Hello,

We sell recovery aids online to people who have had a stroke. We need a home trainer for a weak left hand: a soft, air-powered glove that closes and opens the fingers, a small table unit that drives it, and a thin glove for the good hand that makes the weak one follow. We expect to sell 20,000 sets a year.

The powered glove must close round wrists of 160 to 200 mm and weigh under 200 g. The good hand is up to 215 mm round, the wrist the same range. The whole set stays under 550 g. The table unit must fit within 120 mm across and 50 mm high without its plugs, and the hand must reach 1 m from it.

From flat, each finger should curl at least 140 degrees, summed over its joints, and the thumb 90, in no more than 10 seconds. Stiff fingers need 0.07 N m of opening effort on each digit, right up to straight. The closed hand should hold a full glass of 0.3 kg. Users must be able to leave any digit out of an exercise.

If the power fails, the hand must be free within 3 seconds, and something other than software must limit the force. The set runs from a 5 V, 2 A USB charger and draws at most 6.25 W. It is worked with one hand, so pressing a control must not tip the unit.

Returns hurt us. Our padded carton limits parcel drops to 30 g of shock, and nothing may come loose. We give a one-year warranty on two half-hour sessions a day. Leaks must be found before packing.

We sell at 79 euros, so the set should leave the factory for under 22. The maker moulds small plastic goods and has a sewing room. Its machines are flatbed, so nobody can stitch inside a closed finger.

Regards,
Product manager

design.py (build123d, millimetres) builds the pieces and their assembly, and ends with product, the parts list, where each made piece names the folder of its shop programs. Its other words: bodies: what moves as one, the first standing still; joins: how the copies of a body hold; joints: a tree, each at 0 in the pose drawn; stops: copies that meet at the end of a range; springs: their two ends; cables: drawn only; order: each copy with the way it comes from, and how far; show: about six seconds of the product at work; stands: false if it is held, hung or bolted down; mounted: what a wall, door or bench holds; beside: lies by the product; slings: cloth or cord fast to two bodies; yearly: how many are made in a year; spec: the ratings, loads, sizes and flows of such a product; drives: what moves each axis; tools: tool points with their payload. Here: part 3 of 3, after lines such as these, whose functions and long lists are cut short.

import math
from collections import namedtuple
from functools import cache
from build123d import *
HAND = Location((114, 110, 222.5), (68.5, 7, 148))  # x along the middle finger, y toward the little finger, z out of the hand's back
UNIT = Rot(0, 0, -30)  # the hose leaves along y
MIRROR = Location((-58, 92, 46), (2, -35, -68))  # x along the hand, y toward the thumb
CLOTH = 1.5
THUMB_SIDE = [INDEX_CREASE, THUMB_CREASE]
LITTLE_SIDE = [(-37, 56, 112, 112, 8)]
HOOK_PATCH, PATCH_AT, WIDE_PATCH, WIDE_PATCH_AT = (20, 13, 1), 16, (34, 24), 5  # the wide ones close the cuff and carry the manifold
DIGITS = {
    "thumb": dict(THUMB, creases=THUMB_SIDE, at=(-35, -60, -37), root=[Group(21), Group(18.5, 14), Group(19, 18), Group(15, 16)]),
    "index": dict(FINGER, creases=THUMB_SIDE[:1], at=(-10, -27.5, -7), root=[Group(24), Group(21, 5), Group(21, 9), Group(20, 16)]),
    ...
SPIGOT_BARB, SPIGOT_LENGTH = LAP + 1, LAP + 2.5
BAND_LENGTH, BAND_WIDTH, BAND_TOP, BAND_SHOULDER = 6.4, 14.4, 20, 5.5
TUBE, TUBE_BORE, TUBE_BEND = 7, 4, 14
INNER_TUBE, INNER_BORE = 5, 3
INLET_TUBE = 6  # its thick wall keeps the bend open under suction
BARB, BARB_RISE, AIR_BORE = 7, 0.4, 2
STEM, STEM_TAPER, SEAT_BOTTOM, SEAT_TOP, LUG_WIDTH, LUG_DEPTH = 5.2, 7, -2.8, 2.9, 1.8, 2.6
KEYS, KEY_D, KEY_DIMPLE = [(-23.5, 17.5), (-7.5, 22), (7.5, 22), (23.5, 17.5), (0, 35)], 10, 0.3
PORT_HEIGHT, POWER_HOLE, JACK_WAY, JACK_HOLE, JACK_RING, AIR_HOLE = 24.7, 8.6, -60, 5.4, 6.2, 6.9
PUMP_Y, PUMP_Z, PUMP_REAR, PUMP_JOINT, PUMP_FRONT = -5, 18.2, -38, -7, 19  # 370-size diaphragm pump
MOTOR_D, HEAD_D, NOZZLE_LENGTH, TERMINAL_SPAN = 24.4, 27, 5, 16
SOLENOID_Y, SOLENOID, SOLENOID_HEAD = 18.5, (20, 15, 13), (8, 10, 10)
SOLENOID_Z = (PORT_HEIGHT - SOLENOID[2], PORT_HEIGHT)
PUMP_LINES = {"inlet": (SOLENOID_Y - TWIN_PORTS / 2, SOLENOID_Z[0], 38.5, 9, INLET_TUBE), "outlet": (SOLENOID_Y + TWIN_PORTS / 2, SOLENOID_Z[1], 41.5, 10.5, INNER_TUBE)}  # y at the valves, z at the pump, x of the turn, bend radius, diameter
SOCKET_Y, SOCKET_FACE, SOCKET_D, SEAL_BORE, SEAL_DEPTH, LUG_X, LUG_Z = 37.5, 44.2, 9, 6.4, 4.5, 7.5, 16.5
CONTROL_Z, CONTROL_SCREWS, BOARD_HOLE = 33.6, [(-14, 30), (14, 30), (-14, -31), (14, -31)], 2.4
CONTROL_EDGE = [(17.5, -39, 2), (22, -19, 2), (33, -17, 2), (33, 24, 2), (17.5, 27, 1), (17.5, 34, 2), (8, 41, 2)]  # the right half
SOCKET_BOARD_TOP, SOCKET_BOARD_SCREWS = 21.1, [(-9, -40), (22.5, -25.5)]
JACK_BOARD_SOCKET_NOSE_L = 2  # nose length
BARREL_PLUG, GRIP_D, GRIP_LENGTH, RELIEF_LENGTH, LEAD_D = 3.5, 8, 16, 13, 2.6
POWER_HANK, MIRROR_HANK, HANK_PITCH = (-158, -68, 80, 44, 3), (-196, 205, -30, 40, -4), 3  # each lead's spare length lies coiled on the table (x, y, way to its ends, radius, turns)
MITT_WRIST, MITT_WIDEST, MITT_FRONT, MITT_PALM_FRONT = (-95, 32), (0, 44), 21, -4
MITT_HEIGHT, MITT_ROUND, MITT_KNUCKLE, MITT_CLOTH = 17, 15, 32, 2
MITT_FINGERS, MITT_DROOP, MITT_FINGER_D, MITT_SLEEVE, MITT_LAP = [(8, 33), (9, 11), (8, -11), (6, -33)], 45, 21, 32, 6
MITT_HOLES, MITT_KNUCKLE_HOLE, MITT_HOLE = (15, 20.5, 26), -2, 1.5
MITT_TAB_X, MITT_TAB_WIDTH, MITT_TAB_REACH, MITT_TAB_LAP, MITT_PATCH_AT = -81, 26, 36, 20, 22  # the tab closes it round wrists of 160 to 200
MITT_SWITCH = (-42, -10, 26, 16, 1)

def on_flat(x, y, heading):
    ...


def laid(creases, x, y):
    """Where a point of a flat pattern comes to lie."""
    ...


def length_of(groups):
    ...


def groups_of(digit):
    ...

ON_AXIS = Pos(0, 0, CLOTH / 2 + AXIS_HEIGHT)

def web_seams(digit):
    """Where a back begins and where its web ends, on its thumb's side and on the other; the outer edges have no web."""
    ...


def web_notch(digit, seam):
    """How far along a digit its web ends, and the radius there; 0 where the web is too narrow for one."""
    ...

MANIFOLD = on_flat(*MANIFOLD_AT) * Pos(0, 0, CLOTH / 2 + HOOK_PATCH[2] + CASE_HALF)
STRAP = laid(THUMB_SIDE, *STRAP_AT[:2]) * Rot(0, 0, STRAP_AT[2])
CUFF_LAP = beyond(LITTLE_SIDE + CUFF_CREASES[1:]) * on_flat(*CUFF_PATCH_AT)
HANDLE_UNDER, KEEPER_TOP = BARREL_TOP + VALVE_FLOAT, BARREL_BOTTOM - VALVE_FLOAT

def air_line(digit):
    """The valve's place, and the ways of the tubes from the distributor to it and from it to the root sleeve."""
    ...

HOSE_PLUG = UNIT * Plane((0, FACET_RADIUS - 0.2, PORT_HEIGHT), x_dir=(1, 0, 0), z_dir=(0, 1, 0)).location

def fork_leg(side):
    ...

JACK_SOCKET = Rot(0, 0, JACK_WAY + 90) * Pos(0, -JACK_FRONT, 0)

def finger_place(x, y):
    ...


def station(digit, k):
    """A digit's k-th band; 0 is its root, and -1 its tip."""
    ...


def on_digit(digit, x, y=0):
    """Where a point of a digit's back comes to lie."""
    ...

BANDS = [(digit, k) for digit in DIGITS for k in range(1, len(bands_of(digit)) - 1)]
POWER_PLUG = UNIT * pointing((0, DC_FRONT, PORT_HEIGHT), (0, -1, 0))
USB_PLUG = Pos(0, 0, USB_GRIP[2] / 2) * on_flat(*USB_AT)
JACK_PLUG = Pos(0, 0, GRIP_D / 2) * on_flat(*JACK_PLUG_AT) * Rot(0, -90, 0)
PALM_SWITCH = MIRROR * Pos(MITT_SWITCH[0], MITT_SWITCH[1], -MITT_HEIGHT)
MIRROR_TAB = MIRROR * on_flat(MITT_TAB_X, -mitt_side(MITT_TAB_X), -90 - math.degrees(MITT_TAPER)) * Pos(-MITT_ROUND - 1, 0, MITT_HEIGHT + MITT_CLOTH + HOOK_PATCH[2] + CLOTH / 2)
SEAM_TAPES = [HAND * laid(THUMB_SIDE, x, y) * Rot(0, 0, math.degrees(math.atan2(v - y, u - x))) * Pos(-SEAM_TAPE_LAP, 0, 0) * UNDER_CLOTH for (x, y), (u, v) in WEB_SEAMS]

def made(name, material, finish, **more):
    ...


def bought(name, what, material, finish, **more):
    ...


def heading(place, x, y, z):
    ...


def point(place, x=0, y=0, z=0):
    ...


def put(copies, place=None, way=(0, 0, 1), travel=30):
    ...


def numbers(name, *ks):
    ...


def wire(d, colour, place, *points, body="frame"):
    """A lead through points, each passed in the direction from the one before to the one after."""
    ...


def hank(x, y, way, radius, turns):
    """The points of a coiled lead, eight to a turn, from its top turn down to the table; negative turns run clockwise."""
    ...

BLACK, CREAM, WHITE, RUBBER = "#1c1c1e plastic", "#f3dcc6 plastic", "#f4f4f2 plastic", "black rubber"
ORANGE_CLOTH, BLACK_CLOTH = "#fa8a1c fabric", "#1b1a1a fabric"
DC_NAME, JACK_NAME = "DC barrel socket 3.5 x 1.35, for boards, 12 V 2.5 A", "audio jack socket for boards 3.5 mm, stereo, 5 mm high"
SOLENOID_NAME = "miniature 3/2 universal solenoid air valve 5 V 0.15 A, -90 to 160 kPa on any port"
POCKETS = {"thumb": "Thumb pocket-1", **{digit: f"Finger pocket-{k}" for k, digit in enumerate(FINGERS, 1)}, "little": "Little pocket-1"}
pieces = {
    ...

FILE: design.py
    **made("Band", "PA6", "#2a2a2d plastic"), **made("Band foot", "PA6", BLACK), **made("Tip cap", "PA6", BLACK), **made("Tip foot", "PA6", BLACK),
    **made("Tag", "PP", WHITE, flexible=True), **made("Hand back", "fabric", BLACK_CLOTH), **made("Hook patch", "fabric", BLACK_CLOTH), **made("Wide hook patch", "fabric", BLACK_CLOTH),
    **bought("Air pump", "two-stage diaphragm air pump, size 370, brushed motor with suppression capacitors, 5 V 0.9 A, 150 kPa, -80 kPa, 2.5 l/min", "steel and plastics", "zinc steel", grams=65),
    **bought("Relief valve", "cartridge relief valve 4.8 x 6 for air, opens at 120 kPa", "ABS", WHITE, grams=0.2),
    **bought("Pressure solenoid valve", SOLENOID_NAME, "steel and plastics", "zinc steel", grams=15),
    **bought("Suction solenoid valve", SOLENOID_NAME, "steel and plastics", "zinc steel", grams=15),
    **bought("Y connector", "barbed Y connector for tube of 3 mm bore", "PP", WHITE),
    **bought("Green light pipe", "shouldered light pipe 3 mm, green", "PC", "#3cc45a plastic"),
    **bought("White light pipe", "shouldered light pipe 3 mm, white", "PC", "#ffffff plastic"),
    **bought("Touch spring", "touch key spring 7 x 7, wire 0.4, tinned, for soldering", "spring steel", "nickel", grams=0.15, flexible=True),
    **bought("Power socket", DC_NAME, "pbt", BLACK, grams=0.41), **bought("Power socket contacts", DC_NAME, "brass, nickel-plated", "nickel", grams=0.16),
    **bought("Jack socket", JACK_NAME, "pa6, glass-filled", CREAM, inside=BLACK, grams=0.32), **bought("Jack socket tags", JACK_NAME, "phosphor bronze, tinned", "tinned", grams=0.028),
    **bought("Power plug", "DC plug 3.5 x 1.35 of a USB power lead, 1 m, 24 AWG, 5 V 2 A", "PVC", "#eceaf2 plastic", grams=3),
    **bought("USB plug", "USB-A plug of a USB power lead, 1 m, 24 AWG, 5 V 2 A", "PVC", "#eceaf2 plastic", grams=7),
    **bought("Jack plug", "jack plug 3.5 mm, moulded on its lead of 1.2 m", "PVC", BLACK, grams=3),
    **bought("Palm switch", "membrane switch 26 x 16, self-adhesive, with lead", "PET", "#606064 plastic", grams=1),
    **bought("Seam tape", "woven polyester tape 8 x 0.5, cut to length", "fabric", BLACK_CLOTH),
    **bought("Hose", "silicone tube 4 x 7, 60 Shore A, cut to length", "silicone", RUBBER, tube=TUBE),
    **bought("Pump inlet tube", "silicone tube 3 x 6, 60 Shore A, cut to length", "silicone", "#e4e4de rubber", tube=INLET_TUBE),
    "Screw": {"bought": "TAPPING 2.2x6.5"}, "Washer": {"bought": "ISO7089 M2.5"}, "O-ring": {"bought": "ORING 4x1.5"}, "Foot": {"bought": "FOOT 8x2.2"},
}
for name in ("Pump outlet tube", "Branch tube", "Socket tube"):
    pieces |= bought(name, "silicone tube 3 x 5, 60 Shore A, cut to length", "silicone", "#e4e4de rubber", tube=INNER_TUBE)
for name in ("Strap", "Thumb pocket", "Finger pocket", "Little pocket"):
    pieces |= made(name, "fabric", ORANGE_CLOTH)
for name in ("back", "palm", "sleeve", "tab"):
    pieces |= made(f"Mirror glove {name}", "fabric", "#2c2a29 fabric")
for digit in DIGITS:
    pieces |= made(f"{digit.title()} bellows", "TPU", "#161618 plastic", flexible=True) | made(f"{digit.title()} back", "fabric", ORANGE_CLOTH)
    pieces |= bought(f"{digit.title()} stay tape", "woven polyester tape 13 x 0.5, cut to length", "fabric", BLACK_CLOTH)
    for name in ("feed", "root"):
        pieces |= bought(f"{digit.title()} {name} tube", "silicone tube 4 x 7, 60 Shore A, cut to length", "silicone", RUBBER, tube=TUBE)

SOLENOIDS = ["Suction solenoid valve-1", "Pressure solenoid valve-1"]
LIGHT_PIPES = ["Green light pipe-1", "White light pipe-1"]
TOUCH_SPRINGS = numbers("Touch spring", *range(1, len(KEYS) + 1))
joins = [
    *[["Touch panel-1", copy, "glue"] for copy in ("Bezel-1", "Digit diffuser-1", *LIGHT_PIPES)], ["Light mask-1", "Digit diffuser-1", "glue"], *[[pad_n, "Shell-1", "glue"] for pad_n in numbers("Valve pad", 1, 2)],
    *[[spring, "Control board-1", "solder"] for spring in TOUCH_SPRINGS], ["Power socket contacts-1", "Socket board-1", "solder"], ["Jack socket tags-1", "Socket board-1", "solder"],
    ["Air pump-1", "Pump mount-1", "press"], ["Relief valve-1", "Air socket-1", "glue"], ["Stopper-1", "Distributor-1", "glue"],
    *[[f"Pump {line} tube-1", end, "press"] for k, line in enumerate(PUMP_LINES, 1) for end in ("Air pump-1", f"Y connector-{k}")],
    *[[f"Branch tube-{2 * k + m}", end, "press"] for k in range(2) for m, valve in enumerate(SOLENOIDS, 1) for end in (f"Y connector-{k + 1}", valve)],
    ["Socket tube-1", "Air socket-1", "press"], ["Socket tube-1", "Pressure solenoid valve-1", "press"],
    *[[f"Foot-{k}", "Shell-1", "glue"] for k in range(1, 5)],
    ["Power plug-1", "Power socket-1", "press"],  # the socket's spring contact holds it, and the user pulls it
    ["O-ring-1", "Air socket-1", "press"],  # the bayonet takes the air's push; the squeezed ring seals, and keeps the plug from turning back
    ["Hose-1", "Hose plug-1", "press"], ["Hose-1", "Distributor-1", "press"], ["Hose-1", "Manifold cover-1", "clamp"], ["Hose-1", "Manifold base-1", "clamp"],
    ["Tag-1", "Thumb feed tube-1", "clamp"],
    # The hooks of the four patches grip the cloth's loops, to close strap, cuff and tab and to carry the manifold; only their fixed sides are listed
    ["Strap-1", "Hand back-1", "sew"], ["Hook patch-1", "Strap-1", "sew"], ["Wide hook patch-1", "Manifold base-1", "glue"],
    ["Wide hook patch-2", "Hand back-1", "sew"], *[[f"Seam tape-{k}", f"{part.title()} back-1", "sew"] for k, pair in enumerate(zip(DIGITS, list(DIGITS)[1:]), 1) for part in ("hand", *pair)],
    ["Mirror glove palm-1", "Mirror glove back-1", "sew"], ["Mirror glove tab-1", "Mirror glove palm-1", "sew"], ["Hook patch-2", "Mirror glove tab-1", "sew"], ["Palm switch-1", "Mirror glove palm-1", "glue"],
    *[[f"Mirror glove sleeve-{k}", "Mirror glove back-1", "sew"] for k in range(1, 5)],
]

# The folds squirm at 180 kPa with the finger held straight, and over 240 kPa when curled; they cave in at -105 kPa.
RATED, PEAK, SPEED = 0.1, 0.2, 25
PROOF_BAR = 1.6  # what the air circuit must hold
CURL = {"thumb": 100, "index": 180, "middle": 180, "ring": 180, "little": 160}  # summed, from straight
PINCH = {"thumb": 0.7, "index": 0.5}  # the share of their further travel at which these two meet
bodies, joints, drives, stops, slings, springs, flows = {"frame": ["Shell-1"]}, [], [], [], [], [], []
backing, sewing, pocketing, root_tubes, actuators, valve_steps, opened, gripped, fist = [], [], [], [], [], [], {}, {}, {}

for n, (digit, d) in enumerate(DIGITS.items(), 1):
    title, groups, pocket_n = digit.title(), groups_of(digit), POCKETS[digit]
    bellows_n, back_n, tape_n = (f"{title} {name}-1" for name in ("bellows", "back", "stay tape"))
    sleeve_n, cap_n, tip_foot_n, tip_plug_n = (f"{name}-{n}" for name in ("Root sleeve", "Tip cap", "Tip foot", "Tip plug"))
    body_n, plug_n, keeper_n, spring_n = (f"Valve {name}-{n}" for name in ("body", "plug", "keeper", "spring"))
    bands = {k: (f"Band foot-{m}", f"Band-{m}") for m, (owner, k) in enumerate(BANDS, 1) if owner == digit}
    bands[len(bands) + 1] = (tip_foot_n, cap_n)
    middle_link, tip_link = f"{digit} middle link", f"{digit} tip link"
    bodies[middle_link] = [bellows_n, back_n, tape_n, *bands[2], *bands[3]]
    bodies[tip_link] = [tip_plug_n, pocket_n, *[name for k, pair in bands.items() if k > 3 for name in pair]]
    bodies[f"{digit} valve handle"] = [plug_n, keeper_n]

    hinge, drawn = on_digit(digit, length_of(groups[:2]) + groups[2].pitch / 2), sum(group.bend for group in groups)
    for name, link, share in ((f"{digit} knuckle", middle_link, 0.5), (f"{digit} curl", tip_link, 1)):
        back, further = share * drawn, share * (CURL[digit] - drawn)
        joints.append({"name": name, "type": "hinge", "on": "frame", "moves": link, "at": point(hinge), "axis": heading(hinge, 0, 1, 0), "range": [-back, further], "flexes": bellows_n})
        opened[name], gripped[name] = round(-0.55 * back, 1), round(PINCH.get(digit, 0.6) * further, 1)
        fist |= {} if digit == "thumb" else {name: round(0.7 * further, 1)}
    drives += [{"joint": f"{digit} knuckle", "by": [sleeve_n, bellows_n], "rated": RATED, "peak": PEAK, "speed": SPEED},
               {"joint": f"{digit} curl", "by": [bellows_n, tip_plug_n], "with": f"{digit} knuckle", "rated": RATED, "peak": PEAK, "speed": 2 * SPEED}]
    slings += [[cloth, "frame", tip_link] for cloth in (back_n, tape_n)]
    joins += [[bellows_n, end, "glue"] for end in (sleeve_n, tip_plug_n, cap_n)] + [[tip_plug_n, cap_n, "glue"]] + [[sleeve_n, cloth, "sew"] for cloth in ("Hand back-1", back_n)]
    joins += [[back_n, cloth, "sew"] for cloth in ("Hand back-1", tape_n, pocket_n)] + [[tape_n, end, "sew"] for end in ("Hand back-1", pocket_n)]
    for foot_n, band_n in bands.values():
        joins += [[band_n, foot_n, "snap"], [foot_n, back_n, "sew"]] + [[band_n, bellows_n, "clamp"]] * (band_n != cap_n)

    valve = HAND * air_line(digit)[0]
    joints.append({"name": f"{digit} valve", "type": "hinge", "on": "frame", "moves": f"{digit} valve handle", "at": point(valve), "axis": heading(valve, 0, 0, 1),
                   "range": [0, 90], "holds_by": [plug_n, body_n]})  # the spring presses taper into seat: about 0.02 N m to turn
    stops += [{"joint": f"{digit} valve", "at": angle, "between": [plug_n, body_n]} for angle in (0, 90)]
    springs.append({"copy": spring_n, "from": ["frame", point(valve, z=SEAT_BOTTOM)], "to": [f"{digit} valve handle", point(valve, z=KEEPER_TOP)]})
    joins += [[keeper_n, plug_n, "snap"], *[[f"{title} feed tube-1", end, "press"] for end in ("Distributor-1", body_n)], *[[f"{title} root tube-1", end, "press"] for end in (body_n, sleeve_n)]]
    flows.append({"of": "air", "bar": PROOF_BAR, "in": point(UNIT, 0, SOCKET_Y, PORT_HEIGHT - 5), "out": point(station(digit, -1) * ON_AXIS),
                  "open": {f"{digit} valve": 0}, "shut": {f"{digit} valve": 90}, "bore": 1.5})

    # Sleeves and feet are sewn through back and tape while these lie open, and the pockets after them; each bellows is plugged and tested by itself, and its bands snap on last
    root = station(digit, 0)
    backing += [put(back_n, station(digit, 3), travel=10), put(tape_n, station(digit, 3), (0, 0, -1), 6)]
    sewing += [put(sleeve_n, root, travel=10), *[put(foot_n, station(digit, k), travel=10) for k, (foot_n, _) in bands.items()]]
    pocketing.append(put(pocket_n, station(digit, 5), (0, 0, -1), 8))
    root_tubes.append(put(f"{title} root tube-1", root, (-1, 0, 0), 15))
    actuators += [{"group": f"{digit} bellows", "steps": [put(bellows_n), put(tip_plug_n, station(digit, -1), (1, 0, 0), 10)]},
                  {"put": [f"@{digit} bellows"], "path": [heading(root, SPIGOT_LENGTH + 1, 0, 0), heading(station(digit, 3), 0, 0, 20)]},
                  *[put(band_n, station(digit, k), travel=20) for k, (_, band_n) in bands.items()]]
    valve_steps += [put(f"{title} feed tube-1", HAND * MANIFOLD, (-1 if digit == "thumb" else 1, 0, 0), 9),
                    {"group": f"{digit} valve", "steps": [put(body_n), put(plug_n, valve, travel=16), put(spring_n, valve, (0, 0, -1), 8), put(keeper_n, valve, (0, 0, -1), 5)]}, put(f"@{digit} valve", valve, (1, 0, 0), 9)]

UP, DOWN = (0, 0, 1), (0, 0, -1)
CASE = HAND * MANIFOLD
pump_lines = []
for k, line in enumerate(PUMP_LINES):
    branches = [put(f"Branch tube-{2 * k + m}", UNIT, tuple(fork_leg(side)), 8) for m, side in enumerate((-1, 1), 1)]
    pump_lines += [{"group": f"{line} line", "steps": [put(f"Y connector-{k + 1}"), *branches, put(f"Pump {line} tube-1", UNIT, (1, 0, 0), 8)]}, put(f"@{line} line", UNIT, (1, 0, 0), 8)]
order = [
    put("Shell-1"), put(numbers("Valve pad", 1, 2), UNIT, UP, 40),
    {"group": "air set", "steps": [
        put("Air socket-1"), put("Relief valve-1", UNIT, UP, 6), put("Socket tube-1", UNIT, (0, -1, 0), 8), *[put(valve, UNIT, (0, -1, 0), 8) for valve in SOLENOIDS],
        *pump_lines, put("Air pump-1", UNIT, (-1, 0, 0), 8), put("Pump mount-1", UNIT, (-1, 0, 0), 32)]},
    put("@air set", UNIT, UP, 40), put(numbers("Washer", 1, 2), UNIT), put(numbers("Screw", 3, 4, 8, 9), UNIT), put("Valve clamp-1", UNIT), put("Screw-7", UNIT),
    {"group": "socket board", "steps": [put("Socket board-1"), put(["Power socket-1", "Power socket contacts-1"], UNIT, UP, 6), put(["Jack socket-1", "Jack socket tags-1"], UNIT, UP, 6)]},
    {"put": ["@socket board"], "path": [heading(UNIT * JACK_SOCKET, 0, JACK_BOARD_SOCKET_NOSE_L + 0.3, 0.2), [0, 0, 25]]}, put(numbers("Screw", 5, 6), UNIT),
    {"group": "lid", "steps": [
        put("Bezel-1"), {"group": "control board", "steps": [put("Control board-1"), put(TOUCH_SPRINGS, UNIT, UP, 5)]}, put("@control board", UNIT, DOWN, 12),
        put(numbers("Screw", 10, 11, 12, 13), UNIT, DOWN, 10),
        {"group": "panel", "steps": [put("Touch panel-1"), put(LIGHT_PIPES, UNIT, DOWN, 8), put("Digit diffuser-1", UNIT, DOWN, 8), put("Light mask-1", UNIT, DOWN, 8)]},
        put("@panel", UNIT, UP, 10)]},
    put("@lid", UNIT, UP, 15), put(numbers("Screw", 14, 15, 16, 17), UNIT, DOWN, 40), put(numbers("Foot", 1, 2, 3, 4), UNIT, DOWN, 10),
    {"group": "glove", "steps": [
        put("Hand back-1"), put("Wide hook patch-2", HAND * CUFF_LAP, (0, 1, 0), 30),
        {"group": "strap", "steps": [put("Strap-1"), put("Hook patch-1", HAND * STRAP, DOWN, 5)]}, put("@strap", HAND, (1, 0, 0), 60), *backing, *[put(f"Seam tape-{k}", place, DOWN, 6) for k, place in enumerate(SEAM_TAPES, 1)],
        *sewing, *pocketing, *root_tubes,
        {"group": "manifold", "steps": [put("Manifold base-1"), {"group": "distributor", "steps": [put("Distributor-1"), put("Stopper-1", CASE, (0, 1, 0), 5)]}, put("@distributor", CASE, UP, 12),
                                        *valve_steps, put("Hose-1", CASE, (-1, 0, 0), 20), put("Manifold cover-1", CASE, UP, 12),
                                        put(numbers("Screw", 1, 2), CASE, DOWN, 15), put("Wide hook patch-1", CASE, DOWN, 5)]},
        {"put": ["@manifold"], "path": [heading(CASE, -BARB - 1, 0, 0), heading(CASE, 0, 0, 20)]}, *actuators, {"put": ["Tag-1"], "in_place": "opened"},
        put("Hose plug-1", HOSE_PLUG, DOWN, 10), put("O-ring-1", HOSE_PLUG, DOWN, 6)]},
    put("@glove", HOSE_PLUG, UP, 12) | {"turn": {"at": point(HOSE_PLUG), "axis": heading(HOSE_PLUG, *UP), "angle": -90}},
    put("Power plug-1", POWER_PLUG, UP, 12), put("USB plug-1", UNIT),
    {"group": "mirror glove", "steps": [
        put("Mirror glove palm-1"), put("Palm switch-1", MIRROR), put("Mirror glove back-1", MIRROR), *[put(f"Mirror glove sleeve-{k}", MIRROR * finger_place(0, 0), (1, 0, 0), 20) for k in range(1, 5)],
        {"group": "tab", "steps": [put("Mirror glove tab-1"), put("Hook patch-2", MIRROR_TAB, DOWN, 5)]}, put("@tab", MIRROR_TAB, (1, 0, 0), 60)]},
    put("@mirror glove", UNIT, UP, 60), put("Jack plug-1", UNIT),
]

# Supply: 5 V from a USB adapter through the white lead and the 2.5 A barrel socket; 1.1 A in either stroke and 1.25 A at most, behind a 2 A resettable fuse and a reverse-polarity MOSFET on the socket board.
# A five-wire lead, two wires to a pole, takes the rail and the mirror input to the control board, where one MOSFET with a flyback diode switches each load over a two-wire lead:
# pump 0.9 A (J2; a 1.5 A resettable fuse of its own cuts off its 3 A stall, and it starts on 20 kHz pulses, half the time on, which a capacitor on the board evens out for the charger), suction valve 0.15 A (J3), pressure valve 0.15 A (J4). Logic and lamps take 0.05 A.
# At 60 C in the case the two fuses still hold 1.5 A and 1.1 A.
# Five touch keys and the palm switch are the only sensors. The levels set a stroke's time; the relief valve limits its pressure, however few digits are open and whatever the controller does.
# The pressure valve's common port leads to the glove and the suction valve's to the room; each rests on the pump's inlet, and its coil turns it to the outlet.
# Pressure valve on: the hand closes. Suction valve on: it opens. Both off, as at a stop or without power: glove and room meet in the inlet's Y connector, past the pump, and pressure or suction is gone in about 2 s.
# The sockets lie under the control board's edge, and every inner lead hangs in a loop, so that the lid lifts 20 mm and tilts far enough to reach them.
# The loads' latched plugs bear 3 A or more, and the pump's is wider than the valves'; the link's bear 2 A a pole. The plugs are not drawn
PUMP_LOOPS = {-1: [(-41, -10, 31), (-42.5, -3, 27), (-42.5, 7, 22), (-42.3, 8, 15), (-42.3, 1, 12), (-42, -8, 11.5)],
              1: [(-40.5, -13.5, 30), (-39.5, -20, 26), (-39, -21, 17), (-40, -14, 10), (-41, -4, 9.5)]}
LOAD_PLUGS, LINK_PLUG, LINK_SOCKET = (-11, -0.5, 10), -10, (6, -25.5)
LINK_PITCH, PUMP_PITCH, VALVE_PITCH = 1.25, 2, 1.5
EDGE_X, LINK_Z, PLUG_Z, RED = CONTROL_EDGE[2][0], CONTROL_Z - 1.7, CONTROL_Z - 1, "#c0281e rubber"
cables = [
    wire(LEAD_D, "#eceaf2 rubber", Location(), point(POWER_PLUG, z=GRIP_LENGTH + RELIEF_LENGTH), point(POWER_PLUG, z=GRIP_LENGTH + RELIEF_LENGTH + 2), (-50, -71, 28), (-63, -66, 33), (-80, -58, 34),
         (-115, -42, 16), *hank(*POWER_HANK), point(USB_PLUG, -5), point(USB_PLUG)),
    wire(LEAD_D, RUBBER, Location(), point(PALM_SWITCH, -MITT_SWITCH[2] / 2, 0, 1.5), point(PALM_SWITCH, -25, 0, 2), point(PALM_SWITCH, -60, 0, 3), (-120, 215, 12), *hank(*MIRROR_HANK),
         point(JACK_PLUG, z=GRIP_LENGTH + RELIEF_LENGTH + 8), point(JACK_PLUG, z=GRIP_LENGTH + RELIEF_LENGTH)),
]
for k, colour in enumerate((RED, RED, "#e0c020 rubber", RUBBER, RUBBER), -2):
    plug, y, x = LINK_PLUG - k * LINK_PITCH, LINK_PLUG + k * LINK_PITCH, LINK_SOCKET[0] + k * LINK_PITCH
    cables.append(wire(0.9, colour, UNIT, (EDGE_X, plug, LINK_Z), (EDGE_X + 3, plug, LINK_Z), (EDGE_X + 7 + k / 2, plug, 29), (40.5 + k, LINK_PLUG - 1.5, 22), (39, y - 3.5, 14.5), (33, y - 4, 9.5),
                       (26, y - 4, 14), (24.5, y - 4.5, 25), (19 - k, y - 9, 31), (x + 3, LINK_SOCKET[1] + 1.5 + k, 31.5), (x, LINK_SOCKET[1], SOCKET_BOARD_TOP + 7), (x, LINK_SOCKET[1], SOCKET_BOARD_TOP + 3.4)))
for side, colour in ((-1, RUBBER), (1, RED)):
    y, tab = LOAD_PLUGS[0] + PUMP_PITCH / 2 * side, PUMP_Y + side * TERMINAL_SPAN / 2
    cables.append(wire(1, colour, UNIT, (-EDGE_X, y, PLUG_Z), (-EDGE_X - 3, y, PLUG_Z), *PUMP_LOOPS[side], (PUMP_REAR - 2, tab, PUMP_Z - 4), (PUMP_REAR - 2, tab, PUMP_Z - 1)))
    for plug, z, out in zip(LOAD_PLUGS[1:], SOLENOID_Z, (38.5, 36.5)):
        y, tab, tail = plug + VALVE_PITCH / 2 * side, SOLENOID_Y + 4.5 * side, -SOLENOID_HEAD[0] / 2 - SOLENOID[0]
        cables.append(wire(1, colour, UNIT, (-EDGE_X, y, PLUG_Z), (-EDGE_X - 2, y, PLUG_Z), (-out, y + 4, 30.5), (-out, 13 + side, 22), (1.5 - out, (13 + tab) / 2, 11),
                           (-33.5, tab, 7.5), (-30.5, tab, z - 0.5), (tail - 3.5, tab, z + 3.5), (tail, tab, z + 3.5)))

# Top stitching: the box that holds the hook patch under the strap, the edge of each digit from its web to its tip, and the seam between the sleeves
THREAD, THREAD_COLOUR, EDGE_STITCH, STITCH_IN, SEAM_STITCH = 0.4, "#c4600e fabric", 1.3, 1, 1.5
SEAM_STITCHES = [(-4, y) for y in (-12.5, -10.5, -8.5)] + [(-3.8, y) for y in (8.5, 10.5, 12.5, 14.5)]
on_strap = HAND * STRAP * Pos(PATCH_AT, 0, 1.5 * CLOTH + HOOK_PATCH[2] + THREAD / 2)
stitch_box = [(i * (HOOK_PATCH[0] / 2 - STITCH_IN), k * (HOOK_PATCH[1] / 2 - STITCH_IN)) for i, k in ((-1, -1), (1, -1), (1, 1), (-1, 1))]
cables += [wire(THREAD, THREAD_COLOUR, on_strap, a, b) for a, b in zip(stitch_box, stitch_box[1:] + stitch_box[:1])]
for digit, d in DIGITS.items():
    groups, top = groups_of(digit), (CLOTH + THREAD) / 2
    carriers = {k: next((body for body, copies in bodies.items() if f"Band-{m}" in copies), "frame") for m, (owner, k) in enumerate(BANDS, 1) if owner == digit}
    carriers[len(groups)] = f"{digit} tip link"
    for side, seam in zip((-1, 1), web_seams(digit)):
        line, (notch, radius) = side * (d["half"] - EDGE_STITCH), web_notch(digit, seam)
        web, edge = on_digit(digit, notch - EDGE_STITCH, side * (d["half"] + radius)), on_digit(digit, notch + radius, line)
        stitches = [["frame", point(web, z=top), heading(web, 0, -side, 0)], ["frame", point(edge, z=top), heading(edge, 1, 0, 0)]] if radius else []
        stitches += [[body, point(station(digit, k), x, line, top), heading(station(digit, k), 1, 0, 0)]
                     for k, body in carriers.items() for x in (-BAND_LENGTH / 2, BAND_LENGTH / 2) if length_of(groups[:k]) + x > notch + radius + 1]
        cables.append({"d": THREAD, "finish": THREAD_COLOUR, "through": stitches})
cables += [wire(THREAD, BLACK_CLOTH, HAND * laid(LITTLE_SIDE if y > 0 else THUMB_SIDE, x, y), (-SEAM_STITCH, 0, (CLOTH + THREAD) / 2), (SEAM_STITCH, 0, (CLOTH + THREAD) / 2)) for x, y in SEAM_STITCHES]

# The mirror glove's piped seams run round the web between each two fingers, and round the free end of its tab
PIPING, PIPING_AT, PIPING_WEB = 0.8, 35, (3, 5)  # its angle from a sleeve's top; half width and height of its bend
piping_radius, piping_front = (MITT_FINGER_D + PIPING) / 2, MITT_FRONT + (MITT_CLOTH + PIPING / 2) / math.sin(math.radians(MITT_DROOP))
for pair in zip(MITT_FINGERS, MITT_FINGERS[1:]):
    web = sum(y for _, y in pair) / 2
    flanks = [[*[point(finger_place(*finger) * Rot(side * PIPING_AT, 0, 0), x, 0, piping_radius) for x in (MITT_SLEEVE, MITT_HOLES[1])], (piping_front, web + side * PIPING_WEB[0], 0)]
              for side, finger in zip((1, -1), pair)]
    cables.append(wire(PIPING, BLACK_CLOTH, MIRROR, *flanks[0], (piping_front - PIPING_WEB[1], web, PIPING_WEB[1]), *flanks[1][::-1]))
tab_end, tab_edge, tab_top = MITT_TAB_WIDTH / 2 - MITT_TAB_REACH, (MITT_TAB_WIDTH - PIPING) / 2, MIRROR_TAB * Pos(0, 0, (CLOTH + PIPING) / 2)
binding = [tab_top * on_flat(x, 0, way) for x, way in ((0, 90), (tab_end, 90), (tab_end, 135), (tab_end, 180), (tab_end, 225), (tab_end, 270), (0, 270))]
cables.append({"d": PIPING, "finish": BLACK_CLOTH, "through": [["frame", point(place, tab_edge), heading(place, 0, 1, 0)] for place in binding]})

product = {
    "name": "Soft pneumatic hand rehabilitation glove with tabletop pump",
    "yearly": 20000,
    "pieces": pieces, "bodies": bodies, "joins": joins, "joints": joints, "drives": drives, "stops": stops, "slings": slings, "springs": springs, "cables": cables, "order": order,
    "tools": [{"on": f"Tip cap-{n}", "at": point(station(digit, -1)), "payload_kg": 0.06} for n, digit in enumerate(DIGITS, 1)],  # a 0.3 kg glass, shared by five digits
    "show": [{"move": opened, "seconds": 1.1}, {"move": gripped, "seconds": 1.5}, {"move": opened, "seconds": 1.3}, {"move": {"thumb valve": 90}, "seconds": 0.4},
             {"move": fist, "seconds": 1.5}, {"move": {name: 0 for name in fist}, "seconds": 0.8}],
    "stands": False, "mounted": ["Hand back-1", "Mirror glove back-1"],  # both gloves are worn by hands that are not drawn, and the pump unit stands on its feet
    "beside": ["USB plug-1", "Jack plug-1"],  # the USB adapter is not drawn
    "spec": {"grams": 480, "volts": 5, "watts": 6.25, "flows": flows,
             "loads": [{"in": f"{digit.title()} bellows-1", "bar": PROOF_BAR} for digit in DIGITS]},
}
